**Kick-off memo: walking-assist exoskeleton for gait training**

Rehabilitation clinics want patients with weak legs to practise walking over ground, off the treadmill. We will build a wearable exoskeleton that assists both hips and both knees. The patient wears it over shoes and walks with crutches, while a therapist steadies it from behind.

**Wearer**
- Adults up to 100 kg, at times with all their weight on one foot.
- Hip to knee 360–430 mm, knee to ankle 320–400 mm, ankle joint 90 mm above the insole.
- Hip breadth 300–340 mm, waist 800–1,000 mm.
- Back height adjustable by 60 mm, hip position fore and aft by 45 mm.

**Motion**
- Each hip and knee: 17 N m continuous, 37 N m for a second, 200 degrees a second.
- Patients must be able to sit: hip from 15 degrees back to 95 forward, knee from straight to 95.
- Legs move 10 degrees outward and ankles 15 each way without power. The toe must not drag.
- With the power off, the legs can still be moved by hand.

**Use**
- Two hours on a charge, untethered, from a 25.2 V pack that suits the clinics' chargers.
- No more than 22 kg, and no more than 620 mm wide at its widest setting with the legs parallel.
- The therapist may pull back with 200 N in each hand.
- One press cuts drive power, even if one switching device has failed.
- No bare leads or hard joint parts against the leg, and at least 10 mm of finger room behind a fully bent knee.
- Indoor use, wiped down between patients.

**Business**
- 60 a year. This is a premium product, so function comes before cost, but not without limit.
- We are a small maker of rehabilitation equipment. There is no money for moulds or casting dies, and fitters assemble at a bench with hand tools and an arbor press.

---

The first question is what the frame carries. If it carried a 100 kg patient, every joint would have to be sized for 1,000 N. I let the patient stand on a footplate that lies on the floor, so body weight goes through shoe, plate and rubber sole. The frame then carries its own weight and the assisting torques. That leaves 37 N m at each hip and knee, the therapist's pull, and a patient who sags into the seat strap. I estimate the last at 83 N m on each side pivot.

**Four drives inside the width of a leg**

Hips and knees need the same torque and speed, so they share one drive, 240 a year. A flat 70 W motor gives 0.13 N m at 4,800 rpm. To reach the torque I need a ratio near 140. Two spur stages would need about 12:1 each. A 13-tooth pinion of module 1 would then drive a wheel some 155 mm across, twice the width of the leg. A strain-wave unit is compact, but at this ratio it resists being turned from the leg, and the legs must move by hand with the power off. I take three spur stages, 14:77, 14:80 and 13:59, together 142.6:1. The largest wheel is 60 mm across.

At 92% efficiency, 0.13 × 142.6 × 0.92 = 17 N m, at 4,800 × 6 / 142.6 = 202 degrees a second. At 7 A instead of 3.2 A it gives 37 N m. The last mesh then carries 37,000 / 29.5 = 1,250 N on teeth 12 mm wide, so the gears are case-hardened 16MnCr5, hobbed and with ground seats.

The motor stands 79 mm from the joint axis, with the driver board beside it. On the axis, motor and board would stack up sideways. The joint's encoder magnet sits on the axis under the board.

The output turns in one crossed roller bearing, 30 × 55 × 10, which takes radial load, thrust and a tilt of up to 176 N m. Two dowels on a 10.5 mm radius pass the torque to the limb's rail. Alone they would each carry 37,000 / 21 = 1,760 N, or 90 MPa in shear. Four M5 screws clamp the joint.

A runaway motor must not drive a knee far backwards, so a 7075 block on each gearcase runs between two polyurethane buffers in the rail. The nose touches 2 degrees before the end of the range, and metal meets 4 degrees beyond it. Only the buffer at the straight knee is 2 degrees thinner and is touched at the end itself, or the knee's last 2 degrees to straight would press into it. A hard stop thus goes from case to rail, and the gears see only part of it.

**One frame for many bodies**

Leg length, hip depth and back height all have to slide. A round tube would need a key against turning, and one 30 mm across would already fill half the 61 mm depth of the leg. I use one guide for all of these: a 40 × 8 mm bar of 7075 in acetal liners, with a sprung pin in a row of holes. On the leg, the 40 mm stands in the plane of walking. At its weakest section, through two of the countersunk screws to the gearcase, the thigh bar keeps about 24,600 mm⁴, so 37 N m gives 37,000 × 20 / 24,600 = 30 MPa.

For width, two separately pinned sliders would be simple, but the therapist could set them unequally. One pinion between two racks moves both hips together. With 18 teeth of module 1, the 61.6 mm of travel a side takes 1.1 turns of the knob. The housing lies behind the pelvis, so the patient can be strapped in from the front.

Each leg swings outward on an 18 mm pin of 42CrMo4. At 83 N m it bends at 83,000 / (π × 18³ / 32) = 145 MPa. The ankle has no motor, since that would put a third drive at the far end of the leg. A coiled spring gives 2.1 N m with the foot level, and 0.067 N m less for each degree the toe rises. The foot and shoe weigh down with about 1.2 N m, so the toe hangs about (2.1 - 1.2) / 0.067 = 13 degrees up.

The waist belt is clamped to the pelvic frame and the vest to the backpack. Cuffs hold the limbs: two on the thigh, one on the shank. Each shell is screwed to an aluminium plate, and the plate is bolted metal to metal on the rail, so no plastic lies under the bolts' preload. Behind the knee the cuffs are cloth, which folds.

**Making sixty without moulds**

Gearcases, rails, sliders and hip carriers are milled from 7075, and the pelvic housing from 6061. Flat plates are laser cut. The backpack's chassis is 5052, because its ears are bent. Covers, cuff shells and handles are sintered PA12, which needs no draft and lets me build in screw columns and lips. Leg covers have 2 mm walls. Motors, bearings, bushes, index pins, buckles and battery are bought.

**Power across moving joints**

Battery and controller ride in the backpack. One loom a side carries the supply and a CAN pair through a conduit to the hip, and a sleeved lead goes on to the knee. It crosses the hip in a bow under a padded guard and lies in waves inside the telescoping cover, which take up the length change. A thin lead loops behind the knee to the foot's force sensors. Its braided sleeve starts in the grommet of the knee's casing, since a sleeve from the first clip on would leave about 15 mm of lead bare.

The stop button has two contacts. One opens a relay and the other a transistor, in series in the motor supply, so one welded device does not keep the drives alive.

**Building and servicing it**

The fast shaft is pressed home first, on an anvil reaching through an 11 mm hole in the gearcase floor, so no force passes through the balls. Stop block, output wheel, slow shaft and lid follow. The pelvic housing is built with its sliders, then the legs from hip to foot, then the backpack. Leads are laid before their clips are screwed down. Most covers, the cuffs, belt and vest come last. A hip's driver board is reached by taking off the lead cover and the hip cover. At the knee, the upper thigh cuff and the thigh cover have to come off before the knee cover. The battery has its own door.

**Check against the memo**

- Wearer's weight: goes to the floor through the footplate; with the machine's it makes 119.5 × 9.81 = 1,170 N, and the plate is to be tested above that.
- Leg lengths: met, 345–445 and 308–418 mm. Ankle height: met, 90 mm.
- Hip breadth: met, 252 to 375 mm between the guard pads.
- Waist: met, about 690–1,150 mm.
- Back height and hip depth: met, 70 and 55 mm.
- Torque and speed: 17 N m, 37 N m and 202 degrees a second by calculation; to be tested on a bench.
- Joint ranges: met. Hip 22 back to 110 forward, knee 0 to 110, ankle 20 each way, leg 15 outward. The thin buffer at the straight knee must be harder than the others, by an amount to be worked out: as soft as they are, it takes 59 N m × 0.07 / 2 = 2.1 J before metal meets, all that a rotor brings at full speed, while a motor still pushing at 37 N m adds 37 × 0.07 = 2.6 J. At the bent end that makes 2.1 + 37 × 0.105 = 6.0 J on a buffer that takes 4.2 J, so it must be harder too. Comfort when sitting with the hip past 90 degrees is to be tested.
- Toe lift: to be tested with heavy shoes.
- Moving by hand unpowered: there is no brake; the drag is to be tested. A weak knee can buckle when power goes, so the knee motors' windings must then be shorted. The driver boards lose their supply too, so this takes contacts that close without power; which ones, and where they fit on the board, has to be worked out. How slowly the knee yields under load, and whether a hand can still bend it, are to be tested that way.
- Two hours: to be tested. The pack holds 252 Wh, so the average must stay under 126 W. At full rated load, 12.2 A, it lasts about 50 minutes.
- Chargers: open. The pack's seven cells in series fill at 29.4 V; a 25.2 V charger, made for six, would leave them part empty. The clinics' charging voltage and plug have to be asked.
- Mass: 19.5 kg design figure against 22; to be weighed.
- Width: met, 562 mm over the trim at the widest setting.
- Handles: four M5 screws each, through metal ears into inserts in the handle; the sintered arms are to be tested at 400 N, twice the pull, since a broken arm can let the patient fall.
- Power cut: two devices in series; to be tested with each one shorted.
- Leads and joint parts: partly met. Padded guards cover the hip and knee joints. A foam disc, 28 mm across and 5 mm thick, covers the ankle pin's head, which would otherwise be bare steel beside the wearer's ankle. The need is missed at the thin lead's loop behind each knee, which has only a braided sleeve. It needs padding that moves with it and keeps the finger room; with 2 mm to spare there, its form and thickness have to be worked out. Finger room behind the knee: met, 12 mm.
- Wiping down: painted covers and sealed lead exits; to be tested. The cuff shells, guards and heel cups are bare sintered PA12, whose pores must be sealed. The cloth, webbing and padding on the patient are coated with polyurethane, since bare fabric would soak up what should be wiped off. The buckles' hold on the coated webbing is to be tested.
- Volume and tooling: met, no moulds or dies. Cost: not costed; parts and hours have to be priced.
- Bench assembly: not shown; the force that presses on the slow wheel has to be worked out and set against the arbor press.

Some weak spots stay open. Holding the machine's own leg straight and level asks about 23 N m of the hip, above its continuous rating, so it can only be brief. A 100 kg wearer's leg adds about 16 kg × 9.81 × 0.39 m = 61 N m, beyond the 37 N m peak, so wearer or therapist must bear the rest. A hip that runs away or is dropped will go through its buffer to metal, at an estimated 190 N m. Its buffers must be thicker, by an amount to be worked out; they now touch at 20 degrees back and 108 forward, which leaves 5 and 13 degrees to spare. At the back that may not keep a dropped leg off the metal, so the stop is to be tested with the leg dropped and driven into it at full speed. Past 90 degrees of hip bend, the upper cuff's cloth folds against the belt and its buckle, so it must be cut lower in front; how far is to be tried on seated wearers. The pins for leg length and hip depth face the wearer, so those settings are made before the patient is strapped in.

The model below doesn't yet have the harder buffers at the knee, the thicker buffers at the hip, the padding on the loops behind the knees, the lower-cut cuff cloth, the sealed PA12 or the contacts that short the knee motors. Its release waits for all of them, and for the sums, answers and tests named above.

design.py (build123d, millimetres) builds the pieces and their assembly, and ends with product, the parts list, where each made piece names the folder of its shop programs. Its other words: bodies: what moves as one, the first standing still; joins: how the copies of a body hold; joints: a tree, each at 0 in the pose drawn; stops: copies that meet at the end of a range; couples: gears, screws, belts and cables; springs: their two ends; order: each copy with the way it comes from, and how far; show: about six seconds of the product at work; carries: the load of its use; yearly: how many are made in a year; spec: the ratings, loads, sizes and flows of such a product; drives: what moves each axis; tools: tool points with their payload; balances: it walks, flies, swims or balances; harnesses: wires and cables with their ends, holds and runs, cut to length. Part 1 of 5:

FILE: design.py
"""Lower-limb walking assist exoskeleton, adult size: powered hips and knees, passive ankles and side swing.

Leg pieces are drawn for the left leg with X rearward, Y up the limb and Z outward from the rails' inner face.
Pelvis and backpack pieces have X to the wearer's right, Y up the trunk and Z rearward, from the middle of the hip axis.
"""

import math
from collections import defaultdict
from functools import cache
from math import acos, atan2, copysign, cos, degrees, dist, hypot, pi, radians, sin, tan

from build123d import *


LEFT, RIGHT = 1, -1
ORIGIN = (0, 0)


def polar(radius, angle, centre=ORIGIN):
    return centre[0] + radius * cos(radians(angle)), centre[1] + radius * sin(radians(angle))


def pairs(*points):
    """Each point and its image across the centre line."""
    return [(side * x, y) for x, y in points for side in (1, -1)]


def box_corners(x0, x1, y0, y1, low, high=None):
    """The four corner circles of a rectangle, with radius low at y0 and high at y1."""
    high = high or low
    return [(x0 + low, y0 + low, low), (x1 - low, y0 + low, low), (x1 - high, y1 - high, high), (x0 + high, y1 - high, high)]


def inset(circles, by):
    return [(x, y, r - by) for x, y, r in circles]


# Skeleton and stance
HALF_WIDTH, THIGH, SHANK, ANKLE = 165, 395, 328, 102  # the ankle hinge lies 90 above the insole, at a shod ankle
LEAN, SLANT = 12, 38  # trunk from upright; hip drive from the trunk
STANCE = {LEFT: dict(hip=6, knee=8, ankle=14), RIGHT: dict(hip=45, knee=33, ankle=18)}
RANGE = dict(hip=(-22, 110), knee=(0, 110), ankle=(-20, 20), swing=(-5, 15))
TRAVEL = dict(thigh=(-50, 50), shank=(-20, 90), depth=(0, 55), back=(-10, 60), width=(-23.1, 38.5))
INDEX = dict(thigh=10, shank=10, depth=11, back=10, width=7.7)  # steps of the adjusters
HIP_HEIGHT = ANKLE + THIGH * cos(radians(LEAN - STANCE[LEFT]["hip"])) + SHANK * cos(radians(STANCE[LEFT]["ankle"]))

# Standard holes
PITCH = {3: 0.5, 4: 0.7, 5: 0.8, 6: 1, 8: 1.25, 10: 1, 12: 1.75}  # M10 is the plungers' fine thread
CLEAR = {3: 3.4, 4: 4.5, 5: 5.5, 6: 6.6}
CLINCH = {3: 4.2, 4: 7.1, 5: 7.1}  # self-clinching standoffs
SUNK = 2.24  # ISO 10642 head, in diameters
LEAD_IN = 0.4
EDGE_BREAK = 0.3  # milled on the rails and the harness plate, whose edges are drawn square

# Drive: three spur stages, 142.6 to 1
STAGES = [dict(module=0.5, pinion=14, wheel=77, shift=0.3), dict(module=0.6, pinion=14, wheel=80, shift=0.3), dict(module=1, pinion=13, wheel=59, shift=0.4)]
MESH_ANGLES = (60, 123, 82)  # from each wheel to its pinion
BACKLASH = 0.05
CENTRES = [s["module"] * (s["pinion"] + s["wheel"]) / 2 for s in STAGES]
SLOW_AXIS = polar(CENTRES[2], MESH_ANGLES[2])
FAST_AXIS = polar(CENTRES[1], MESH_ANGLES[1], SLOW_AXIS)
MOTOR_AXIS = polar(CENTRES[0], MESH_ANGLES[0], FAST_AXIS)
RAIL_T, CASE_BASE, CASE_FLOOR, CASE_SHELF, CASE_TOP, LID_TOP, BOARD_Z, BOARD_T = 6, 11.5, 20.5, 27.5, 40.5, 46.5, 52.5, 1.6
GEAR_BASE, GEAR_STEP, GEAR_TOP, GEAR_GAP, END_FLOAT = 21, 33, 39, 0.5, 0.3  # two planes of gears
MAIN_BEARING, SHAFT_BEARING, PINION_BEARING, NEEDLE_BEARING, THRUST_WASHER = (30, 55, 10), (6, 19, 6), (6, 13, 5), (8, 12, 8), (8.1, 14, 0.5)  # crossed roller, 626, 686, HK0808
SHAFT_SEAT, PINION_SEAT, NEEDLE_SEAT = (round(bearing[1] - tight, 2) for bearing, tight in ((SHAFT_BEARING, 0.01), (PINION_BEARING, 0.01), (NEEDLE_BEARING, 0.02)))  # N7, N7, R7
MAIN_Z0, MAIN_NIP, NEEDLE_TOP = 9, 0.2, CASE_FLOOR - THRUST_WASHER[2]  # both rings of the main bearing stand proud by the nip, and are clamped even at their least width
MAIN_Z1, UPPER_BEARING_Z = MAIN_Z0 + MAIN_BEARING[2], GEAR_TOP + GEAR_GAP
UPPER_JOURNAL = (UPPER_BEARING_Z - END_FLOAT, UPPER_BEARING_Z - END_FLOAT + SHAFT_BEARING[2])
CASE_R, RAIL_HEAD, RETAINER_BORE, RETAINER_T = 33, 35.5, 47.5, 2.5
CASE = [(0, 0, CASE_R), (13, 60, 20), (33.5, 84, -10), (22, 96, 5), (-22, 96, 5), (-33.5, 84, -10), (-13, 60, 20)]
CASE_STEP, CASE_POCKET = [(0, 0, CASE_R), (2, 33, 13)], box_corners(-12.5, 12.5, 47, 65, 7)
MOTOR_POCKET = [(-16, 70, 7), (12, 56, 7), (19, 73, 4), (12, 93, 5), (-12, 93, 5)]
GEAR_ROOMS = [(ORIGIN, 30.6, CASE_FLOOR), (SLOW_AXIS, 8.3, NEEDLE_TOP), (SLOW_AXIS, 25, CASE_SHELF), (FAST_AXIS, 20.2, CASE_SHELF), (MOTOR_AXIS, 8, CASE_SHELF)]
LID_SCREWS, LID_DOWELS, COVER_SCREWS = pairs((29, 20), (22, 96)), [(-27, 39), (24, 64)], [(-28.5, 29), (29, 50.5)]
LID_SLOT_W, LID_SLOT_PLAY = 4.02, 0.5  # the lid's second dowel stands in a slot that points at the first
ANVIL_HOLE = 11  # lets the press's anvil up to the inner ring of the fast shaft's lower bearing, whose seals close it
TONGUE_END, TONGUE_SCREWS = 68, pairs((13, 82.5), (13, 94.5))
DRIVER_SCREWS, HEAT_POST, HEAT_POST_TOP = pairs((19.5, -2), (19.5, 40.5)), (0, 21), BOARD_Z - 0.8
MOTOR_SCREWS, MOTOR_SHAFT, MOTOR_FLAT = [polar(11, a) for a in (67, 187, 307)], (4, 20.6), 1.5
RETAINER_SCREWS = [polar(30.25, 118 + 36 * k) for k in range(9)]
HUB_SCREWS, HUB_DOWELS, HUB_DOWEL_HOLE, HUB_SHOULDER, HUB_END, HUB_SUNK = [polar(10.5, a) for a in (50, 130, 230, 310)], pairs((10.5, 0)), 5.01, 37, 7, 0.3
PRESS, HEAVY_PRESS, PIN_PRESS = 0.025, 0.035, 0.02  # the slow wheel's heavy fit holds 135 N m at the joint
# Turned pieces: diameter (None: the teeth), from, to
OUTPUT_WHEEL = [(MAIN_BEARING[0] - 0.01, HUB_END + MAIN_NIP, MAIN_Z1), (HUB_SHOULDER, MAIN_Z1, GEAR_BASE), (None, GEAR_BASE, GEAR_STEP)]
WHEEL_RECESS, WHEEL_CORNER, WHEEL_WEB, HUB_THREAD = 50, 1, 24, 11
SLOW_SHAFT = [(7.995, 12.5, CASE_FLOOR), (None, CASE_FLOOR, GEAR_STEP + GEAR_GAP), (11 + HEAVY_PRESS, GEAR_STEP + GEAR_GAP, 38.7), (9, 38.7, UPPER_JOURNAL[0]), (5.99, *UPPER_JOURNAL)]
FAST_SHAFT = [(6.005, CASE_SHELF - SHAFT_BEARING[2], CASE_SHELF), (7 + PRESS, CASE_SHELF, GEAR_STEP), (None, GEAR_STEP, UPPER_JOURNAL[0]), (5.99, *UPPER_JOURNAL)]
MOTOR_PINION = [(5.98, CASE_SHELF - PINION_BEARING[2], CASE_SHELF + END_FLOAT), (None, CASE_SHELF + END_FLOAT, GEAR_STEP + GEAR_GAP)]
MAGNET_SCREW = [(6, 15, 22), (4.5, 22, WHEEL_WEB), (9, WHEEL_WEB, 47), (14.5, 47, BOARD_Z - 2)]
# Bored wheels: stage, bore, from, to
FAST_WHEEL, SLOW_WHEEL, BORE_CHAMFER = (0, 7, CASE_SHELF + GEAR_GAP, GEAR_STEP), (1, 11, GEAR_STEP + GEAR_GAP, GEAR_TOP), 0.3
WHEEL_HOLES = [(d, [polar(r, 30 + 60 * k) for k in range(6)]) for d, r in ((7.5, 11.5), (9, 15.5))]  # lightening, by stage
MAGNET, MAGNET_THREAD, PIN_HOLE, PIN_HOLES = (6, 2.5), 10.5, (2, 2.5), pairs((5.2, 0))

# End stops: the nose of a block on the gearcase runs between two buffers in the rail. The peak torque squeezes a buffer to the end of the range;
# the 2.1 J of a rotor at full speed go 2 degrees further, and the whole stroke takes 4.2 J at 80 N m before metal meets.
# The thin buffer at the straight knee is touched at the end of the range; equally soft, it would take 2.1 J at 80 x 4/6 x 10.6/9.5 = 59 N m
STOP_Z0, STOP_RIM, STOP_SCREWS, STOP_DOWELS, STOP_CLIPS = 0.5, 5.5, pairs((18.5, 46.5)), pairs((20, 56)), pairs((8, 45))
STOP_BLOCK = [(x, y, STOP_RIM) for x, y in (STOP_SCREWS[0], *STOP_DOWELS, STOP_SCREWS[1])]
STOP_DOWEL, STOP_DOWEL_HOLE, STOP_DOWEL_TOP, NOSE_HALF, NOSE_TIP, NOSE_Z = 6, 6.01, 19.5, 14, 21.3, (1.4, 6.2)
BUFFER_LEAD, BUFFER_STROKE = 2, 6  # degrees
BUFFER_T, BUFFER_POCKET, BUFFER_TAIL, BUFFER_TAIL_D = 5, box_corners(23.5, 50, -7.5, 8, 2.1), (28.5, -9.6), 6.2

# Guide of every slide
BAR_W, BAR_Z0, BAR_Z1 = 40, 7.5, 15.5
RIB_IN, RIB_OUT, RIB_TOP, GUIDE_L, LINER_L, LINER_LIP, KEEPER_T = 22.5, 32.5, 17, 102, 90, 15, 3
KEEPER_SCREWS, PLUNGER_AT, STOP_AT = pairs((26.5, -32), (26.5, 0), (26.5, 32)), (0, -12), (11, 2)
KEEPER_HOLE, KEEPER_HOLES, SKIN = 25, (-28, 0, 28), 2  # lightening holes, and what a pocket leaves
FLUTE_X, FLUTE_W = -10, 8  # lightens the leg's sliders, opposite their stop slot
INDEX_HOLE, SLIDE_SLOT, SLIDE_PLAY, PLUNGER_LIFT = 5.3, 5.5, 0.1, 5

# Leg covers
WALL, DRIVE_TOP, LINK_TOP, ANKLE_TOP = 2, 77, 61, 64  # wall and thickness across the leg
LINK_HALF, LINK_START, LINK_CORNER = 38.5, 49, 25
ANKLE_SKIRT = 27  # the middle of the ankle cover's round end lies below the hinge
RAIL_END, RIB_START = dict(thigh=238, shank=258), dict(thigh=59, shank=72)
LINK_END = dict(RAIL_END, shank=RAIL_END["shank"] + ANKLE_SKIRT)
LINK_SCREWS, LINK_PORT, LINK_PORT_D = pairs((30, -92), (30, -120)), (0, -62), 15
LINK_CLIP = dict(thigh=(-5, -42, 160), shank=(-19, 9, 35))  # the screw's place, and the way from it to the lead
CALF_CORNER = (4.5, -92, 34)  # keeps a finger's room behind the bent knee
KNEE_FOOT = [(0, 0, 36), (10, 73, 31), (28, 93.5, 12), (-30, 93.5, 12)]
KNEE_CROWN = [(0, -1, 24.5), (8, 70, 20), (20, 95.5, 6), (-22, 95.5, 6)]
ANKLE_FOOT = [(0, 0, 39), (24, 14, 23), (32, 39, 9), (-31, 39, 9)]
ANKLE_CROWN = [(0, 4, 18), (16, 20, 12), (22, 40, 5), (-22, 40, 5)]
RIM = dict(thigh=(98, 106, 73), shank=(42, 49, 63))  # round the foot of each sleeve: from, to, height
SLEEVE_END = dict(thigh=218, shank=172)
HIP_FOOT = [(0, 0, 36), (30, 16, 24), (119, 49, -28), (150, 92, 14), (150, 150, 14), (46, 148, 16), (-1, 108, -30), (5, 29, 24)]
HIP_COVER_END, HIP_TAIL, HIP_WINDOW, HIP_SCREW, HIP_SCREW_Z = 122, (136, 81), (50, 121), (95, 87), 70.5
PANE = box_corners(-8, 8, -10, 10, 4)
INSET_W, INSET_SPAN, RING_D, RING_W, RING_PLAY, TRIM_T, TRIM_PLAY = 46, 60, 35, 3, 0.4, 1.5, 0.7
SCALE_W, SCALE_L, SCALE_START = 11, 108, dict(thigh=106, shank=52)

# The wearer's side of hips and knees: pans close the drive covers, and padded guards lie over the leads
PAN_T, PAN_LIP, PAN_PLAY, PAN_SCREWS, PAN_PORT = 1.5, 3, 0.3, pairs((24, 65)), (28.5, 84)
PAN_Z, PAN_SKIRT_Z, KNEE_CLIP_Z, KNEE_CLIP_TURN = CASE_BASE - PAN_T, RAIL_T + 0.5, 6.5, 38
LEAD_BORE = dict(hip=4, knee=3)  # of the clips and grommets on the lead that leaves each drive
GUARD, GUARD_ROOM, GUARD_TOP, GUARD_PAD_T = [(0, 0, RAIL_HEAD), (-7, -67, 10), (7, -67, 10)], 8, 11, 5
GUARD_SCREWS = dict(hip=pairs((10, -72), (23, -33)), knee=[*pairs((10, -72)), (-14, -25)])
LEAD_COVER, LEAD_COVER_SCREWS, LEAD_COVER_MOUTH = box_corners(-14.5, 35.5, 30, 91, 7), [STOP_CLIPS[0], (0, 78)], 20

# Hip arm and pelvis
ARM_Y, ARM_TIP, DEPTH_GUIDE, SWING_Z = 125, 40, 113, 30
ARM_COVER, CORNER_COVER = (124, 169), (177, 230)
KNUCKLE, SWING_STOP_R, PIVOT_PIN, PIVOT_PIN_L = (181, 208.8), 18, 8, 20
PIVOT_SEAT = PIVOT_PIN - PIN_PRESS
SWING_D, SWING_BORE, SWING_MOUTH, SWING_DOWEL_DEPTH, SWING_DOWELS = 18, 20, 22, 14.5, [polar(SWING_STOP_R, a, (SWING_Z, 0)) for a in (135, 225)]
ARM_COVER_SCREW, ARM_COVER_THREAD = (155, 11.5), 4.6
LOOM_BLOCK, LOOM_PORT, LOOM_DROOP, LOOM_SCREW_Z, CONDUIT_D = (103, 122, 93, 157), (112.5, 110, 67), 25, 73.5, 13
CONDUIT_GRIP, CONDUIT_ROOT, CONDUIT_RIBS = 12.8, 11.4, (-4.6, 0.8, 6.2)  # the clamp's bore, and its ribs in every second groove of the NW 10 conduit
CONDUIT_WAY = [(96, 140, 166), (112, 70, 168), (150, 18, 176), (205, 22, 185), (232, 65, 168), (233, 96, 140)]
BEAM_HALF, BEAM_H, BEAM_Z0, BEAM_LID_T, CORNER_Z0, RACK_Z0, RACK_Z1 = 140, 86, 213, 6, 210, 220, 228
BEAM_FLOOR, BEAM_Z1, WIDTH_GUIDE = RACK_Z0 - BAR_Z0 + RAIL_T, RACK_Z0 - BAR_Z0 + RIB_TOP, 89
RACK_MODULE, RACK_PINION, RACK_BACK, RACK_L, RACK_GAPS = 1, 18, 19, 245, range(-9, 16)
SLIDER_HALF, SLIDER_L, SLIDER_FORK = 33.5, 160, 100
RACK_PITCH_Y = RACK_MODULE * RACK_PINION / 2
RACK_MIDDLE = HALF_WIDTH + SWING_Z
# The swing pin bears 145 MPa when the wearer sags into the seat strap, 83 N m; its screw only keeps the leg on
SWING_PIN, SWING_THREAD, SWING_WASHER = [(24, 0, 2), (SWING_D + PRESS, 2, RACK_Z1 - CORNER_Z0), (SWING_D - 0.02, RACK_Z1 - CORNER_Z0, RACK_Z1 - KNUCKLE[0] + 1.2)], 13, (8.4, 24, 2)
WIDTH_PLUNGER, WIDTH_STOP = -110, (-90, 14)
WIDTH_INDEX = [RACK_MIDDLE + WIDTH_PLUNGER + TRAVEL["width"][0] + k * INDEX["width"] for k in range(9)]
BEAM_LID_SCREWS = pairs(*[(x, y) for x in (60, 118) for y in (39.5, -39.5)])
COLLAR_SCREWS, CORNER_SCREWS = pairs((23, 0)), [(-12, 27), (-12, -27)]
WIDTH_SHAFT = [(7.96, 214, BEAM_FLOOR + 1), (None, BEAM_FLOOR + 1, RACK_Z1 + 0.2), (11.96, RACK_Z1 + 0.2, 268)]
COLLAR = [(19.8, BEAM_Z1, BEAM_Z1 + BEAM_LID_T), (60, BEAM_Z1 + BEAM_LID_T, 240.5)]
KNOB_D, KNOB_HUB, KNOB_Z, KNOB_SCREW_Z = 72, 26, (241, 259, 283), 250
KNOB_FLAT, COLLAR_BORE = (5, KNOB_SCREW_Z - 5), 14
POST_X, POST_GUIDE_Y, POST_GUIDE_Z, POST_SCREWS = RIB_OUT, 81, 156.5, [(0, 145), (0, 259)]
CHEEK_X, CHEEK_T, CHEEK_THREAD, CHEEK_FRONT_SCREWS, CHEEK_REAR_SCREWS = 71, 10, 12, (42, 120), (102, 148)

# Backpack
PACK_HALF, PACK_Y0, PACK_Y1, PACK_FRONT, PACK_SEAM, PACK_TOP, PACK_WALL = 115, 205, 540, 135, 185, 228, 3
PACK = box_corners(-PACK_HALF, PACK_HALF, PACK_Y0, PACK_Y1, 18, 55)
PACK_CROWN = box_corners(-50, 50, 250, 480, 15, 30)
DOOR, DOOR_LEDGE, GASKET_T, GASKET_NIP = box_corners(-103, 103, 428, 528, 8, 43), 200, 2, 0.8
HOOD_Y, HOOD_Z, HOOD_R = 526, 141, 28  # the cover reaches forward over the tub's top
PLATE_Z, PLATE_T, PLATE_BEND, EAR_TOP, EARS = 138, 3, 3, 178, [(245, 320), (382, 465)]
PLATE_TOP = PLATE_Z + PLATE_T
PACK_SCREWS, LUMBAR_SCREWS, CLAMP_PITCH = pairs((68, 228), (92, 400)), pairs((80, 238)), 30
BELT_CLAMP, WING_CLAMP, SHOULDER_CLAMP = (80, ARM_Y), (78, 297), (70, 482)
BELT_SCREWS, WING_SCREWS = (pairs((x, y - CLAMP_PITCH / 2), (x, y + CLAMP_PITCH / 2)) for x, y in (BELT_CLAMP, WING_CLAMP))
SHOULDER_SCREWS = pairs(*[(SHOULDER_CLAMP[0] + way * CLAMP_PITCH / 2, SHOULDER_CLAMP[1]) for way in (1, -1)])
HARNESS_SCREWS = LUMBAR_SCREWS + WING_SCREWS + SHOULDER_SCREWS
BATTERY, BATTERY_Y, TRAY_SCREWS, DOOR_SCREWS = (136, 68, 58), 474, pairs((55, 431), (45, 517)), pairs((78, 466))
POWER_BOARD, MAIN_BOARD, STANDOFF_L = (0, 302, 130, 100), (-10, 385, 90, 56), 16  # middle, width, height
STOP_BUTTON_Y, SWITCH_Y, JACK_Y, PANEL_Z, GLAND_X = 345, 333, 234, 164, 86
STOP_LEAD_POST = (8, 318, 188)
LAMPS = [(362, 178), (353, 178)]
HANDLE_ROOTS, HANDLE_Z, HANDLE_DROOP, HANDLE_T, HANDLE_SCREWS = (303, 420), 140, 24, 22, (15, 33)
HANDLE_ARM = [(12, -8, 14), (36, -8, 12), (66, 3, -18), (138, 36, 15), (52, 14, 38)]
HANDLE_WALL, HANDLE_FOOT, GRIP_CORE, GRIP_T, GRIP_L = 4, 17, 22, 3, 79

# Cuffs: top below the joint, height, front, rear, corner radius, stand-off
CUFFS = {"upper": (78, 100, -108, 124, 62, 3), "lower": (220, 72, -66, 94, 54, 8), "shank": (80, 78, -52, 108, 52, 12)}
CUFF_WALL, CUFF_PAD, CUFF_PLATE_T, CUFF_FLAT = 8, 6, 3, dict(upper=26, lower=36, shank=22)
CUFF_WRAP, SHELL_END = 2, dict(upper=92, lower=56, shank=56)  # behind the shell a cuff is cloth, which folds when the knee bends
BUCKLE_ANGLE, BUCKLE_FLAT, TAIL_ARC = dict(upper=235, lower=180, shank=180), 22, dict(upper=35, lower=60, shank=44)  # the upper cuff's front is cloth too, for sitting
KNEE_RELIEF = dict(lower=(30, 12), shank=(42, 27))  # corners cut off the shells behind the knee
SHIN_GUARD = (36, 122, 4)  # from the rail, depth below the cuff's top, wall
STRAP_START, STRAP_DROP, STRAP_NIP = 26, 41, 0.3
CUFF_STUDS = [(48, 10 - STRAP_DROP), (48, -10 - STRAP_DROP)]  # from the cuff's top
# Four bolts clamp a cuff's plate to the rail, and four screws draw the shell's inserts on to the plate: no plastic is under preload
CUFF_BOLTS = dict.fromkeys(CUFFS, pairs((12, -10), (12, -50))) | dict(lower=pairs((12, -10), (28, 17)))
CUFF_SCREWS = [(-27, -11), (-27, -57), (21, -57), (21, -21)]
WEBBING, WEBBING_T, BUCKLE_RIVETS = 38, 2, [(0, 26), (0, -26)]
DIAL_ANGLE, DIAL_DROP = 205, 11

# Foot
SOLE_T, FOOTPLATE_T, CUP_WALL, INSOLE_T = 3, 4, 3, 2
FOOT_BASE = SOLE_T + FOOTPLATE_T - ANKLE
FOOT_MIDDLE, FOOT_HALF, HEEL_R, HEEL_X, BALL_X = 66, 59, 50, 26, -120
CUP = [(HEEL_X, FOOT_MIDDLE, HEEL_R), *[(x, FOOT_MIDDLE + way * (FOOT_HALF - r), r) for way, x, r in ((1, -10, 30), (1, -90, 15), (-1, -90, 15), (-1, -10, 30))]]
TREAD = [*CUP[:3], (BALL_X + 5, FOOT_MIDDLE, 40), *CUP[3:]]  # its nose lies under the shoe
SOLE = [*TREAD[:5], (-50, -3, -10), (-34, -47, 6), (34, -47, 6), (58, -4, -18)]
CUP_SCREWS, FORCE_SENSORS = [(-85, 30), (-85, 102), (36, 36), (36, 96)], [(BALL_X, FOOT_MIDDLE), (36, FOOT_MIDDLE)]
STIRRUP_Z0, STIRRUP_Z1, STIRRUP_HUB, ANKLE_STOP_R, ANKLE_BOSS, ANKLE_PIN_Z = 16.5, 26.5, 46.5, 17, 1, 2.5
ANKLE_PIN, ANKLE_THREAD, ANKLE_WASHER = [(20, -1, ANKLE_BOSS), (16 + PRESS, ANKLE_BOSS, BAR_Z1), (15.98, BAR_Z1, STIRRUP_HUB + 1.2)], 13, (8.4, 30, 1.5)
# The toe spring gives 0.067 N m a degree: 2.1 N m with the foot level, against 1.2 N m of foot, shoe and sandal
SPRING_WIRE, SPRING_R, SPRING_PITCH, SPRING_TURNS, SPRING_LEG, SPRING_TOP, SPRING_WIND = 3.5, 15, 3.7, 4, 27, 44.3, 32
SPRING_POST, SPRING_POST_R = 6, 29.5
SPRING_LAG = degrees(acos((SPRING_R + (SPRING_WIRE + SPRING_POST) / 2) / SPRING_POST_R))  # from a post to where its leg leaves the coil
STIRRUP_FLANGE, STIRRUP_THREAD, STIRRUP_CLIPS, LEAD_HOLE = (20, 12, -6), 8.5, pairs((17, -17), (4, -48)), 24.5  # half length, thickness, inner edge
FOOTPLATE_SCREWS = [(x, y) for x in (-14, 0, 14) for y in (1, -(STIRRUP_Z0 + STIRRUP_Z1) / 2)]
FOOTPLATE_HOLES = [(x, y) for x in range(-64, 15, 26) for y in (80, 106)] + [(-90, 80), (-25, 57)]  # lightening
FOOT_BOARD_Y, FOOT_BOARD_Z, FOOT_BOARD_SCREWS, SENSOR_CASE_SCREWS, SENSOR_CASE_TOP = FOOT_BASE + 14, 29.7, pairs((8.5, 0)), pairs((33, FOOT_BASE + 6.5)), 50
SENSOR_CASE_Y, SENSOR_PORT, LEAD_HOLE_Y = FOOT_BASE + 27, (25, 31.5), FOOT_BASE + 5
SENSOR_CASE = box_corners(-38, 38, FOOT_BASE + 0.3, SENSOR_CASE_Y, 4)
ANKLE_COVER_SCREWS, ANKLE_CLIPS = pairs((5, 40)), pairs((15.5, 38))
INSTEP_FOOT, INSTEP_TILT, INSTEP_RISE, INSTEP_R = (-45, 22), 35, 42, 50
INSTEP_BOSS, INSTEP_SCREWS = 4, [(0, 10), (0, -10)]
HEEL_COLLAR_Z, HEEL_COLLAR_W, HEEL_COLLAR_ARC, HEEL_RIVET_TURN, HEEL_RIVET_DROP = 64, 44, 140, 40, 15

# Harness
STRAP_T, HARNESS_PLATE_T, CLAMP_T, PAD_T, BELT_FRONT, VEST_FRONT, ANCHOR_END = 3, 2, 2, 15, -102, -120, 20
HARNESS_Z, BELT_Z = PACK_FRONT - HARNESS_PLATE_T, POST_GUIDE_Z - RIB_TOP - KEEPER_T
BELT_SIDE, BELT_CORNERS, VEST_SIDE, VEST_CORNERS, VEST_SLOPE, CHEST_Y = 128, (45, 38), 148, (53, 55), -0.35, 205  # corners: front, rear
WIDE_WEBBING, SEWN, LOCK_BAR, LOCK_PITCH, BUCKLE_BAR, SHOULDER_LOCK_Y = 50, 60, 4, 14, 36, 340
SEAT_START, SEAT_DROOP, SEAT_RUN, SEAT_R = (-42, 112), 38, 165, 75


# ---------------------------------------------------------------- features


def tangent(a, b):
    """The direction, from their centres, in which a taut band leaves circle a and meets circle b."""
    return degrees(atan2(b[1] - a[1], b[0] - a[0]) - acos((a[2] - b[2]) / hypot(b[0] - a[0], b[1] - a[1])))


def outline(circles, z=0):
    """The face inside a taut band led anticlockwise round circles (x, y, radius); a negative radius is a hollow."""
    normals = [tangent(a, b) for a, b in zip(circles, circles[1:] + circles[:1])]
    edges = []
    for k, (x, y, r) in enumerate(circles):
        start, end, after = normals[k - 1], normals[k], circles[(k + 1) % len(circles)]
        sweep = (end - start) % 360 if r > 0 else -((start - end) % 360)
        edges.append(Edge.make_three_point_arc(*[(*polar(r, start + sweep * f, (x, y)), z) for f in (0, 0.5, 1)]))
        edges.append(Edge.make_line((*polar(r, end, (x, y)), z), (*polar(after[2], end, after), z)))
    return Face(Wire(edges))


def slab(circles, z0, z1, mode=Mode.ADD):
    extrude(outline(circles, z0), amount=z1 - z0, dir=(0, 0, 1), mode=mode)


def block(x0, x1, y0, y1, z0, z1, mode=Mode.ADD):
    with Locations(((x0 + x1) / 2, (y0 + y1) / 2, (z0 + z1) / 2)):
        Box(abs(x1 - x0), abs(y1 - y0), abs(z1 - z0), mode=mode)


def boss(d, z0, z1, points=(ORIGIN,), mode=Mode.ADD):
    with Locations(*[(x, y, (z0 + z1) / 2) for x, y in points]):
        Cylinder(d / 2, abs(z1 - z0), mode=mode)


def hole(d, z0, z1, points=(ORIGIN,)):
    boss(d, z0, z1, points, Mode.SUBTRACT)


def seat(d, z0, z1, points=(ORIGIN,), mouth=None):
    """A hole from z0 to z1, chamfered at z0."""
    hole(d, z0, z1, points)
    mouth = mouth or d + 2 * LEAD_IN
    with Locations(*[Location((x, y, z0), (0 if z1 > z0 else 180, 0, 0)) for x, y in points]):
        Cone(mouth / 2, d / 2 - 0.1, (mouth - d) / 2 + 0.1, align=(Align.CENTER, Align.CENTER, Align.MIN), mode=Mode.SUBTRACT)


def countersunk(size, z0, z1, points):
    seat(CLEAR[size], z0, z1, points, SUNK * size)


def tapped(size, z0, z1, points=(ORIGIN,)):
    """A blind thread from z0 to z1, drilled three pitches deeper."""
    hole(size, z0, z1, points)
    hole(round(size - PITCH[size], 1), z0, z1 + 3 * PITCH[size] * (1 if z1 > z0 else -1), points)


def slot(width, z0, z1, start, end, mode=Mode.SUBTRACT):
    slab([(*start, width / 2), (*end, width / 2)], z0, z1, mode)


def arc_slot(width, z0, z1, radius, start, end, mode=Mode.SUBTRACT):
    with BuildSketch(Plane.XY.offset(z0)) as sketch:
        SlotArc(Edge.make_three_point_arc(*[polar(radius, a) for a in (start, (start + end) / 2, end)]), width)
    extrude(sketch.sketch, amount=z1 - z0, mode=mode)


def hand(side):
    if side == RIGHT:
        mirror(about=Plane.YZ, mode=Mode.REPLACE)


def pebble(foot, crown, base, shoulder, top, wall=0):
    """A cover's body: upright on the outline foot to its shoulder, then curving over to the flat crown. With wall, the room inside."""
    sections = []
    for angle in range(0, 91, 15):
        f = 1 - cos(radians(angle))
        circles = [tuple(a + (b - a) * f for a, b in zip(low, high)) for low, high in zip(inset(foot, wall), crown)]
        sections.append(outline(circles, shoulder + (top - wall - shoulder) * sin(radians(angle))))
    with BuildPart() as body:
        loft(sections)
        slab(inset(foot, wall), base - (1 if wall else 0), shoulder)
    return body.part


def turned(steps):
    for d, z0, z1 in steps:
        if d:
            boss(d, z0, z1)


def break_ends(builder, size=0.3):
    rims = builder.edges().filter_by(GeomType.CIRCLE).group_by(Axis.Z)
    chamfer([rims[0].sort_by(SortBy.RADIUS)[-1], rims[-1].sort_by(SortBy.RADIUS)[-1]], size)


def gear_data(stage, member):
    """Module, teeth and profile shift."""
    return STAGES[stage]["module"], STAGES[stage][member], STAGES[stage]["shift"] * (1 if member == "pinion" else -1)


def tip_diameter(module, teeth, shift):
    return module * (teeth + 2 + 2 * shift)


def toothed(module, teeth, shift, z0, z1):
    """Involute teeth of 20 degrees, the first on +X."""
    alpha = radians(20)
    base, tip = module * teeth / 2 * cos(alpha), tip_diameter(module, teeth, shift) / 2
    root = tip - 2.25 * module
    involute = lambda a: tan(a) - a
    half = lambda r: degrees((pi / 2 + 2 * shift * tan(alpha) - BACKLASH / module) / teeth + involute(alpha) - involute(acos(min(1, base / r))))
    low = max(root, base)
    flank, edges = (low, 0.6 * low + 0.4 * tip, tip), []
    for k in range(teeth):
        a = 360 * k / teeth
        for way in (-1, 1):
            edges.append(Edge.make_three_point_arc(*[polar(r, a + way * half(r)) for r in flank]))
            if root < base:
                edges.append(Edge.make_line(polar(root, a + way * half(low)), polar(low, a + way * half(low))))
        edges.append(Edge.make_line(polar(tip, a - half(tip)), polar(tip, a + half(tip))))
        edges.append(Edge.make_line(polar(root, a + half(low)), polar(root, a + 360 / teeth - half(low))))
    extrude(Pos(0, 0, z0) * Face(Wire(edges)), amount=z1 - z0, dir=(0, 0, 1))


def liner_pocket(half, z0, z1):
    block(-half, half, -LINER_L / 2, LINER_L / 2, z0, z1, Mode.SUBTRACT)
    hole(7, z0, z1, pairs((half, LINER_L / 2 - 3.5), (half, 3.5 - LINER_L / 2)))  # corner reliefs


def floor_pocket():
    with BuildPart(mode=Mode.PRIVATE) as pocket:
        slab(box_corners(-LINER_LIP, LINER_LIP, 9, GUIDE_L / 2 - SKIN, 8.5), SKIN, RAIL_T)
    return pocket.part


def guide():
    """Two ribs with pockets for the liners, on a floor that is tapped for the index plunger and the stop screw."""
    for side in (1, -1):
        block(side * (BAR_W / 2 + 0.5), side * RIB_OUT, -GUIDE_L / 2, GUIDE_L / 2, RAIL_T, RIB_TOP)
    liner_pocket(RIB_IN, RAIL_T, RIB_TOP)
    tapped(4, RIB_TOP, RIB_TOP - 9.5, KEEPER_SCREWS)
    add(floor_pocket(), mode=Mode.SUBTRACT)
    hole(10, 0, RAIL_T, [PLUNGER_AT])
    hole(5, 0, RAIL_T, [STOP_AT])


def indexed(guide_y, name, way):
    """A bar's row of index holes and its stop slot; the bar draws out toward way along Y."""
    low, high = TRAVEL[name]
    hole(INDEX_HOLE, BAR_Z0, BAR_Z1, [(0, guide_y + PLUNGER_AT[1] - way * d) for d in range(low, high + 1, INDEX[name])])
    slot(SLIDE_SLOT, BAR_Z0, BAR_Z1, *[(STOP_AT[0], guide_y + STOP_AT[1] - way * d) for d in (low, high)])


# ---------------------------------------------------------------- drive, the same at hips and knees


def make_gearcase():
    face = MAIN_Z0 + MAIN_NIP
    with BuildPart() as case:
        slab(CASE, CASE_BASE, CASE_TOP)
        slab(CASE_STEP, face, CASE_BASE)
        for centre, radius, floor in GEAR_ROOMS:
            hole(2 * radius, floor, CASE_TOP, [centre])
        seat(MAIN_BEARING[1], face, MAIN_Z1)
        hole(RETAINER_BORE, MAIN_Z1, CASE_FLOOR)
        seat(NEEDLE_SEAT, NEEDLE_TOP, NEEDLE_TOP - NEEDLE_BEARING[2], [SLOW_AXIS])
        for axis, d, (_, _, width) in ((FAST_AXIS, SHAFT_SEAT, SHAFT_BEARING), (MOTOR_AXIS, PINION_SEAT, PINION_BEARING)):
            seat(d, CASE_SHELF, CASE_SHELF - width, [axis])
            hole(round(d) - 3, CASE_SHELF - width - 0.5, CASE_SHELF, [axis])
        hole(ANVIL_HOLE, CASE_BASE, CASE_SHELF, [FAST_AXIS])
        slab(box_corners(-BAR_W / 2 - 0.03, BAR_W / 2 + 0.03, TONGUE_END, 110, 4), CASE_BASE, BAR_Z1, Mode.SUBTRACT)
        slab(CASE_POCKET, CASE_BASE, MAIN_Z1, Mode.SUBTRACT)
        slab(MOTOR_POCKET, 32, CASE_TOP, Mode.SUBTRACT)
        tapped(5, BAR_Z1, BAR_Z1 + 11.5, TONGUE_SCREWS)
        tapped(3, CASE_TOP, CASE_TOP - 9, LID_SCREWS)
        tapped(3, CASE_BASE, CASE_BASE + 6, PAN_SCREWS)
        tapped(4, CASE_BASE, CASE_BASE + 10.5, STOP_SCREWS)
        tapped(3, face, face + 6.5, RETAINER_SCREWS)
        seat(STOP_DOWEL - PIN_PRESS, CASE_BASE, STOP_DOWEL_TOP, STOP_DOWELS)
        seat(4 - PIN_PRESS, CASE_TOP, CASE_TOP - 7, LID_DOWELS)
        countersunk(3, CASE_BASE, CASE_TOP, COVER_SCREWS)
    return case.part


def make_bearing_retainer():
    z0 = MAIN_Z0 - RETAINER_T
    with BuildPart() as ring:
        boss(2 * RAIL_HEAD, z0, MAIN_Z0)
        hole(RETAINER_BORE, z0, MAIN_Z0)
        countersunk(3, z0, MAIN_Z0, RETAINER_SCREWS)
    return ring.part


def make_stop_block():
    """The flanks of its nose point at the joint's axis."""
    flank = lambda along, off: polar(off, -NOSE_HALF, polar(along, 90 - NOSE_HALF))
    tip, root = 2, 3
    length = (STOP_SCREWS[0][1] - STOP_RIM - root + root * sin(radians(NOSE_HALF))) / cos(radians(NOSE_HALF))
    half = [(*flank(NOSE_TIP, -tip), tip), (*flank(length, root), -root)]
    with BuildPart() as stop:
        slab(STOP_BLOCK, STOP_Z0, CASE_BASE)
        slab([*half, *STOP_BLOCK, *[(-x, y, r) for x, y, r in half[::-1]]], *NOSE_Z)
        slab(inset(CASE_STEP, -0.3), MAIN_Z0 - 0.3, CASE_BASE, Mode.SUBTRACT)
        countersunk(4, STOP_Z0, CASE_BASE, STOP_SCREWS)
        seat(STOP_DOWEL_HOLE, CASE_BASE, STOP_Z0, STOP_DOWELS)
        tapped(3, STOP_Z0, STOP_Z0 + 6.3, STOP_CLIPS)
        slot(8, STOP_Z0 + SKIN, CASE_BASE, *pairs((8, 54.5)))
    return stop.part


def stop_buffer(stroke):
    """Bonded into its pocket; its tail lies in a keyhole of the rail."""
    with BuildPart() as buffer:
        slab(inset(BUFFER_POCKET, 0.05), -BUFFER_T / 2, BUFFER_T / 2)
        boss(2 * RAIL_HEAD - 1, -BUFFER_T, BUFFER_T, mode=Mode.INTERSECT)
        with Locations(Rot(0, 0, stroke)):
            block(0, 50, 0, 10, -BUFFER_T, BUFFER_T, Mode.SUBTRACT)
        boss(BUFFER_TAIL_D - 0.1, -BUFFER_T / 2, BUFFER_T / 2, [BUFFER_TAIL])
    return buffer.part


def make_buffer():
    return stop_buffer(BUFFER_STROKE)


def make_thin_buffer():
    """Lets the knee come straight before it is touched."""
    return stop_buffer(BUFFER_STROKE - BUFFER_LEAD)


def lid_slot():
    """The end circles of the slot for the lid's second dowel."""
    (x0, y0), (x1, y1) = LID_DOWELS
    return [(*polar(way * LID_SLOT_PLAY, degrees(atan2(y1 - y0, x1 - x0)), (x1, y1)), LID_SLOT_W / 2) for way in (1, -1)]


def make_gearcase_lid():
    with BuildPart() as lid:
        slab(CASE, CASE_TOP, LID_TOP)
        boss(6.5, LID_TOP, BOARD_Z, DRIVER_SCREWS)
        boss(8, LID_TOP, HEAT_POST_TOP, [HEAT_POST])
        hole(54, CASE_TOP, CASE_TOP + 3.5, [(0, -3.5)])
        hole(MAGNET_SCREW[2][0] + 1, CASE_TOP, LID_TOP)
        seat(SHAFT_SEAT, CASE_TOP, UPPER_BEARING_Z + SHAFT_BEARING[2], [SLOW_AXIS, FAST_AXIS])
        hole(15, CASE_TOP, LID_TOP, [SLOW_AXIS, FAST_AXIS])
        seat(10, LID_TOP, CASE_TOP, [MOTOR_AXIS])  # the motor's pilot
        with Locations(MOTOR_AXIS):
            countersunk(3, CASE_TOP, LID_TOP, MOTOR_SCREWS)
        hole(CLEAR[3], CASE_TOP, LID_TOP, LID_SCREWS + COVER_SCREWS)
        seat(4, CASE_TOP, LID_TOP, LID_DOWELS[:1])
        slab(lid_slot(), CASE_TOP, LID_TOP, Mode.SUBTRACT)
        chamfer(lid.edges(Select.LAST).group_by(Axis.Z)[0], LEAD_IN)
        tapped(3, BOARD_Z, BOARD_Z - 6, DRIVER_SCREWS)
    return lid.part


def pinion_shaft(steps, teeth):
    """The ends that have no teeth are chamfered."""
    with BuildPart() as shaft:
        turned(steps)
        chamfer([rim for rim in shaft.edges().filter_by(GeomType.CIRCLE) if not steps[0][1] + 0.01 < rim.arc_center.Z < steps[-1][2] - 0.01], 0.3)
        toothed(*teeth, *next(step[1:] for step in steps if step[0] is None))
    return shaft.part


def make_motor_pinion():
    """Its journal runs in a bearing of the gearcase, which takes the tooth force off the motor."""
    bore, z0, z1 = MOTOR_SHAFT[0], MOTOR_PINION[0][1], MOTOR_PINION[1][2]
    with BuildPart() as pinion:
        add(pinion_shaft(MOTOR_PINION, gear_data(0, "pinion")))
        hole(bore, z0, z1)
        block(MOTOR_FLAT, bore / 2 + 0.1, -1.5, 1.5, z0, z1)  # bears on the motor shaft's flat
    return pinion.part


def bored_wheel(stage, bore, z0, z1):
    with BuildPart() as wheel:
        toothed(*gear_data(stage, "wheel"), z0, z1)
        for ends in ((z0, z1), (z1, z0)):
            seat(bore, *ends, mouth=bore + 2 * BORE_CHAMFER)
        hole(WHEEL_HOLES[stage][0], z0, z1, WHEEL_HOLES[stage][1])
    return wheel.part


def make_fast_wheel():
    return bored_wheel(*FAST_WHEEL)


def make_slow_wheel():
    return bored_wheel(*SLOW_WHEEL)


def make_output_wheel():
    """Wheel and shaft in one; the rail is dowelled and screwed to its hub."""
    end = OUTPUT_WHEEL[0][1]
    with BuildPart() as wheel:
        add(pinion_shaft(OUTPUT_WHEEL, gear_data(2, "wheel")))
        hole(WHEEL_RECESS, WHEEL_WEB, GEAR_STEP)
        fillet(wheel.edges().filter_by_position(Axis.Z, WHEEL_WEB - 0.1, WHEEL_WEB + 0.1), WHEEL_CORNER)
        tapped(5, end, end + HUB_THREAD, HUB_SCREWS)
        seat(5 - PIN_PRESS, end, WHEEL_WEB, HUB_DOWELS)
        tapped(6, WHEEL_WEB, WHEEL_WEB - MAGNET_THREAD)
    return wheel.part


def make_fast_shaft():
    return pinion_shaft(FAST_SHAFT, gear_data(1, "pinion"))


def make_slow_shaft():
    return pinion_shaft(SLOW_SHAFT, gear_data(2, "pinion"))


def make_magnet_screw():
    top = MAGNET_SCREW[-1][2]
    with BuildPart() as screw:
        turned(MAGNET_SCREW)
        break_ends(screw)
        hole(MAGNET[0] + 0.1, top - MAGNET[1], top)
        hole(PIN_HOLE[0], top - PIN_HOLE[1], top, PIN_HOLES)  # for a pin driver
    return screw.part


# ---------------------------------------------------------------- slides


def make_liner():
    with BuildPart() as liner:
        block(LINER_LIP, RIB_IN, 0.1 - LINER_L / 2, LINER_L / 2 - 0.1, RAIL_T, RIB_TOP)
        block(0, BAR_W / 2 + SLIDE_PLAY, -LINER_L, LINER_L, BAR_Z0 - SLIDE_PLAY, BAR_Z1 + SLIDE_PLAY, Mode.SUBTRACT)
    return liner.part


def make_keeper():
    with BuildPart() as keeper:
        slab(box_corners(0.1 - RIB_OUT, RIB_OUT - 0.1, -LINER_L / 2, LINER_L / 2, 3), RIB_TOP, RIB_TOP + KEEPER_T)
        countersunk(4, RIB_TOP + KEEPER_T, RIB_TOP, KEEPER_SCREWS)
        hole(KEEPER_HOLE, RIB_TOP, RIB_TOP + KEEPER_T, [(0, y) for y in KEEPER_HOLES])
    return keeper.part


def guide_y(link):
    return GUIDE_L / 2 - RAIL_END[link]


def cuffs_of(link):
    return ["upper", "lower"] if link == "thigh" else ["shank"]


def rail_turn(side, kind, flexion):
    """The angle of a rail in its drive."""
    return side * (flexion if kind == "knee" else SLANT - flexion)


def backstops(side, kind):
    """The angles in a rail at which the stop block's nose meets metal, beyond each end of the range."""
    first, last = (90 - rail_turn(side, kind, a) for a in RANGE[kind])
    beyond = copysign(NOSE_HALF + BUFFER_STROKE - BUFFER_LEAD, last - first)
    return first - beyond, last + beyond


def buffer_places(side, kind):
    """X runs out along a backstop and Y toward the nose."""
    ends = backstops(side, kind)
    return [Pos(0, 0, RAIL_T - BUFFER_T / 2) * Rot(0, 0, a) * Rot(0 if a == min(ends) else 180, 0, 0) for a in ends]


def nose_track(side, kind):
    first, last = sorted(backstops(side, kind))
    with BuildSketch(Plane.XY.offset(RAIL_T)) as track:
        Polygon(ORIGIN, *[polar(60, first + (last - first) * k / 4) for k in range(5)], align=None)
        Circle(HUB_SHOULDER / 2, mode=Mode.SUBTRACT)
        fillet([track.vertices().sort_by_distance(polar(HUB_SHOULDER / 2, a))[0] for a in (first, last)], 2.1)
    extrude(track.sketch, amount=-BUFFER_T, mode=Mode.SUBTRACT)
    for at in buffer_places(side, kind):
        extrude(at * outline(BUFFER_POCKET), amount=BUFFER_T / 2, both=True, mode=Mode.SUBTRACT)
        with Locations(at):
            hole(BUFFER_TAIL_D, -BUFFER_T / 2, BUFFER_T / 2, [BUFFER_TAIL])


def rail(link, side):
    half, end, kind = LINK_HALF - WALL - 0.3, RAIL_END[link], "hip" if link == "thigh" else "knee"
    rib_w, rib_end = 4.5, guide_y(link) + GUIDE_L / 2
    rib_x = BAR_W / 2 + 0.5 + rib_w / 2
    with BuildPart() as body:
        slab([(0, 0, RAIL_HEAD), (3 - half, 3 - end, 3), (half - 3, 3 - end, 3), (half - 15, -80, 15), (half + 2, -42, -12)], 0, RAIL_T)
        hole(3, 0, RAIL_T, [LINK_CLIP[link][:2], *GUARD_SCREWS[kind]])
        hand(side)
        boss(HUB_SHOULDER, RAIL_T, MAIN_Z0)
        for x in (rib_x, -rib_x):
            slot(rib_w, RAIL_T, RIB_TOP, (x, -RIB_START[link]), (x, rib_end - 1), Mode.ADD)
        with Locations((0, guide_y(link))):
            guide()
        fillet([edge for edge in body.edges().filter_by(Axis.Z) if dist((abs(edge.center().X), edge.center().Y), (rib_x + rib_w / 2, rib_end)) < 0.1], 3.5)
        seat(MAIN_BEARING[0], MAIN_Z0, HUB_END)
        seat(CLEAR[5], 0, HUB_END, HUB_SCREWS, 5 * SUNK + 2 * HUB_SUNK)
        seat(HUB_DOWEL_HOLE, HUB_END, 0, HUB_DOWELS)
        nose_track(side, kind)
        countersunk(3, 0, RAIL_T, LINK_SCREWS)
        tapped(5, 0, 8.5, [(x, y - CUFFS[cuff][0]) for cuff in cuffs_of(link) for x, y in CUFF_BOLTS[cuff]])
        for ends in ((0, RAIL_T), (RAIL_T, 0)):
            seat(LINK_PORT_D, *ends, [LINK_PORT])  # passes the lead with its plug
        slab(box_corners(-17, 17, -120, -98, 10), SKIN, RAIL_T, Mode.SUBTRACT)
    return body.part


def make_left_thigh_rail():
    return rail("thigh", LEFT)


def make_right_thigh_rail():
    return rail("thigh", RIGHT)


def make_left_shank_rail():
    return rail("shank", LEFT)


def make_right_shank_rail():
    return rail("shank", RIGHT)


def make_thigh_slider():
    with BuildPart() as slider:
        slab(box_corners(-BAR_W / 2, BAR_W / 2, TONGUE_END, 273, 5), BAR_Z0, BAR_Z1)
        indexed(THIGH + guide_y("thigh"), "thigh", -1)
        slot(FLUTE_W, BAR_Z0 + SKIN, BAR_Z1, (FLUTE_X, 115), (FLUTE_X, 262))
        countersunk(5, BAR_Z0, BAR_Z1, TONGUE_SCREWS)
    return slider.part


def make_shank_slider():
    with BuildPart() as slider:
        slab([(0, 0, BAR_W / 2), *box_corners(-BAR_W / 2, BAR_W / 2, 0, 233, 5)[2:]], BAR_Z0, BAR_Z1)
        indexed(SHANK + guide_y("shank"), "shank", -1)
        slot(FLUTE_W, BAR_Z0 + SKIN, BAR_Z1, (FLUTE_X, 55), (FLUTE_X, 222))
        slab([(0, 0, 14), (0, SPRING_POST_R, 6.5)], ANKLE_BOSS, BAR_Z0)
        seat(16, ANKLE_BOSS, BAR_Z1)
        for d, y in ((PIVOT_PIN, ANKLE_STOP_R), (SPRING_POST, SPRING_POST_R)):
            seat(d - PIN_PRESS, BAR_Z1, ANKLE_PIN_Z, [(0, y)])
            hole(2, ANKLE_BOSS, ANKLE_PIN_Z, [(0, y)])  # vent
        countersunk(3, BAR_Z0, BAR_Z1, ANKLE_COVER_SCREWS)
        hole(3, BAR_Z0, BAR_Z1, ANKLE_CLIPS)
    return slider.part


def make_back_post():
    with BuildPart() as post:
        slab(box_corners(-BAR_W / 2, BAR_W / 2, -79, POST_SCREWS[1][1] + 12, 5), BAR_Z0, BAR_Z1)
        indexed(0, "back", 1)
        hole(6, BAR_Z0, BAR_Z1, POST_SCREWS)
        for y0, y1 in ((70, 124), (166, 238)):
            slot(20, BAR_Z0, BAR_Z1, (0, y0), (0, y1))
    return post.part


# ---------------------------------------------------------------- hip arm and pelvis


def depth_guide(side):
    return Location((side * DEPTH_GUIDE, ARM_Y, 0), (0, 0, -90 * side))


def carrier_tongue():
    """The outline of the hip carrier's thick part, from the gearcase to the guide."""
    slanted = lambda x, y, r: (*polar(hypot(x, y), degrees(atan2(y, x)) - SLANT), r)
    rib = ARM_Y - RIB_OUT
    length = (rib + 7 - 15 * sin(radians(SLANT))) / cos(radians(SLANT))
    tongue = [slanted(*corner) for corner in box_corners(-BAR_W / 2, BAR_W / 2, TONGUE_END, length + 5, 5)]
    return [*tongue[:2], slanted(BAR_W / 2 + 6, 108, -6), (97, 86, 9), (111, rib - 4, -4), (116, rib + 6, 6), tongue[3]]

def hip_carrier(side):
    tongue, rib = carrier_tongue(), ARM_Y - RIB_OUT
    front, rear = DEPTH_GUIDE - GUIDE_L / 2, DEPTH_GUIDE + GUIDE_L / 2
    with BuildPart() as carrier:
        slab(tongue, 0, BAR_Z1)
        slab([*tongue[:2], (132, rib - 20, -20), (rear, ARM_Y - RIB_OUT + 2, 2), (rear, ARM_Y + RIB_OUT - 2, 2), (front - 2, ARM_Y + RIB_OUT - 8, 8), (20, 112, -25)], 0, RAIL_T)
        hole(4, 0, BAR_Z1, [HIP_SCREW])
        with Locations(Rot(0, 0, -SLANT)):
            countersunk(5, 0, BAR_Z1, TONGUE_SCREWS)
            tapped(3, 0, 7, LEAD_COVER_SCREWS[1:])
        hand(side)
        with Locations(depth_guide(side)):
            guide()
        with Locations(Plane.ZX):
            for way in (1, -1):
                tapped(3, ARM_Y + way * RIB_OUT, ARM_Y + way * (RIB_OUT - ARM_COVER_THREAD), [(ARM_COVER_SCREW[1], side * ARM_COVER_SCREW[0])])
    return carrier.part


def make_left_hip_carrier():
    return hip_carrier(LEFT)


def make_right_hip_carrier():
    return hip_carrier(RIGHT)


def make_depth_arm():
    y0, y1 = (x - DEPTH_GUIDE for x in KNUCKLE)
    with BuildPart() as arm:
        block(-BAR_W / 2, BAR_W / 2, ARM_TIP - DEPTH_GUIDE, y1, BAR_Z0, BAR_Z1)
        fillet(arm.edges().filter_by(Axis.Z).group_by(Axis.Y)[0], 5)
        block(-BAR_W / 2, BAR_W / 2, y0, y1, BAR_Z0, SWING_Z + 14)
        indexed(0, "depth", 1)
        with Locations(Plane.ZX):
            for ends in ((y1, y0), (y0, y1)):
                seat(SWING_BORE, *ends, [(SWING_Z, 0)], SWING_MOUTH)
            seat(PIVOT_SEAT, y1, y1 - SWING_DOWEL_DEPTH, SWING_DOWELS)
    return arm.part


def make_width_slider():
    """Corner plate, slide and rack in one; turned round, it serves the right side, and each rack runs into the other's fork."""
    tip, root = RACK_PITCH_Y - RACK_MODULE, RACK_PITCH_Y + 1.25 * RACK_MODULE
    half = lambda y: pi * RACK_MODULE / 4 + BACKLASH - (y - RACK_PITCH_Y) * tan(radians(20))
    head, _, sunk = SWING_PIN[0]
    plate, rack = box_corners(-20, SLIDER_L, -SLIDER_HALF, SLIDER_HALF, 6), box_corners(0, RACK_L, tip, RACK_BACK, 0.5, 2)
    with BuildPart() as slider:
        slab([*plate[:2], (SLIDER_L + 2.5, tip - 2.5, -2.5), *rack[1:3], (SLIDER_L + 2.5, RACK_BACK + 2.5, -2.5), *plate[2:]], CORNER_Z0, RACK_Z1)
        block(25, RACK_L, -SLIDER_HALF, SLIDER_HALF, CORNER_Z0, RACK_Z0, Mode.SUBTRACT)
        slot(RACK_BACK - tip + 2, RACK_Z0, RACK_Z1, *[(x, -(tip + RACK_BACK) / 2) for x in (SLIDER_FORK, SLIDER_L + 1)])
        with BuildSketch(Plane.XY.offset(RACK_Z0)):
            with Locations(*[(RACK_MIDDLE + k * pi * RACK_MODULE, 0) for k in RACK_GAPS]):
                Polygon((-half(tip), tip), (half(tip), tip), (half(root), root), (-half(root), root), align=None)
        extrude(amount=RACK_Z1 - RACK_Z0, mode=Mode.SUBTRACT)
        hole(head + 0.4, RACK_Z1 - sunk, RACK_Z1)
        seat(SWING_D, RACK_Z1 - sunk, CORNER_Z0)
        for way in (1, -1):
            arc_slot(PIVOT_PIN + 0.2, CORNER_Z0, CORNER_Z0 + 6, SWING_STOP_R, *[way * (45 - a) for a in RANGE["swing"]])
        slot(SLIDE_SLOT, RACK_Z0, RACK_Z1, *[(RACK_MIDDLE + WIDTH_STOP[0] + d, WIDTH_STOP[1]) for d in TRAVEL["width"]])
        tapped(3, RACK_Z1, RACK_Z1 - 7, CORNER_SCREWS)
        hole(INDEX_HOLE, RACK_Z0, RACK_Z1, [(x, 0) for x in WIDTH_INDEX])  # on the line that the hip's torque twists it about
    return slider.part


def headed_pin(steps, thread):
    with BuildPart() as pin:
        turned(steps)
        break_ends(pin)
        tapped(8, steps[-1][2], steps[-1][2] - thread)
    return pin.part


def make_swing_pin():
    return headed_pin(SWING_PIN, SWING_THREAD)


def make_pelvic_beam():
    channel = SLIDER_HALF + 0.5
    with BuildPart() as beam:
        slab(box_corners(-BEAM_HALF, BEAM_HALF, -BEAM_H / 2, BEAM_H / 2, 3), BEAM_Z0, BEAM_Z1)
        block(-BEAM_HALF, BEAM_HALF, -channel, channel, BEAM_FLOOR, BEAM_Z1, Mode.SUBTRACT)
        with Locations(*[Location((x, y), 90) for x, y in pairs((WIDTH_GUIDE, 0))]):
            liner_pocket(SLIDER_HALF - BAR_W / 2 + RIB_IN, BEAM_FLOOR, BEAM_Z1)
        boss(8, BEAM_FLOOR, BEAM_Z1, [(0, way * (RACK_BACK + 4.15)) for way in (1, -1)])  # keep the racks in mesh
        for way in (1, -1):
            for x in (37, 106):
                slab(box_corners(way * x - 22, way * x + 22, -26, 26, 8), BEAM_Z0 + 1.5, BEAM_FLOOR, Mode.SUBTRACT)
        seat(10, BEAM_FLOOR, BEAM_Z0)
        tapped(4, BEAM_Z1, BEAM_Z1 - 11, BEAM_LID_SCREWS)
        countersunk(5, BEAM_FLOOR, BEAM_Z0, pairs(*[(CHEEK_X, y - ARM_Y) for y in CHEEK_REAR_SCREWS]))
    return beam.part


def make_beam_lid():
    top = BEAM_Z1 + BEAM_LID_T
    with BuildPart() as lid:
        slab(box_corners(-BEAM_HALF, BEAM_HALF, -BEAM_H / 2 - 3, BEAM_H / 2 + 3, 5), BEAM_Z1, top)
        for x0, x1 in ((-136, -119), (-82, -31), (31, 82), (98, 136)):
            slab(box_corners(x0, x1, -26, 26, 7), BEAM_Z1, top - SKIN, Mode.SUBTRACT)
        hole(20, BEAM_Z1, top)
        hole(CLEAR[4], BEAM_Z1, top, BEAM_LID_SCREWS)
        hole(4, BEAM_Z1, top, COLLAR_SCREWS)
        hole(5, BEAM_Z1, top, [WIDTH_STOP, (-WIDTH_STOP[0], -WIDTH_STOP[1])])
        hole(10, BEAM_Z1, top, [(WIDTH_PLUNGER, 0)])
    return lid.part


def make_width_pinion():
    with BuildPart() as shaft:
        add(pinion_shaft(WIDTH_SHAFT, (RACK_MODULE, RACK_PINION, 0)))
        block(KNOB_FLAT[0], 7, -6, 6, KNOB_FLAT[1], WIDTH_SHAFT[-1][2], Mode.SUBTRACT)  # flat for the knob's set screw
    return shaft.part


def make_knob_collar():
    with BuildPart() as collar:
        turned(COLLAR)
        break_ends(collar)
        hole(COLLAR_BORE, COLLAR[0][1], COLLAR[1][2])
        countersunk(4, COLLAR[1][2], COLLAR[1][1], COLLAR_SCREWS)
    return collar.part


def make_width_knob():
    with BuildPart() as knob:
        boss(KNOB_D, *KNOB_Z[1:])
        fillet(knob.edges().filter_by(GeomType.CIRCLE), 3)
        hole(16, *KNOB_Z[1:], [polar(KNOB_D / 2 + 6, 15 + 30 * k) for k in range(12)])
        hole(KNOB_D - 12, KNOB_Z[1], KNOB_Z[2] - 5)
        boss(KNOB_HUB, KNOB_Z[0], KNOB_Z[2] - 5)
        seat(12.2, KNOB_Z[0], WIDTH_SHAFT[-1][2])
        block(KNOB_FLAT[0] + 0.15, 7, -4, 4, KNOB_FLAT[1] + 0.5, WIDTH_SHAFT[-1][2])
        with Locations(Plane.YZ):
            hole(5, 0, KNOB_HUB / 2, [(0, KNOB_SCREW_Z)])
    return knob.part


def make_post_guide():
    with BuildPart() as plate:
        slab(box_corners(-CHEEK_X - 7, CHEEK_X + 7, -GUIDE_L / 2, GUIDE_L / 2, 5), 0, RAIL_T)
        with Locations(*pairs((POST_X, 0))):
            guide()
        hole(CLEAR[5], 0, RAIL_T, pairs(*[(CHEEK_X, y - POST_GUIDE_Y) for y in CHEEK_FRONT_SCREWS]))
    return plate.part
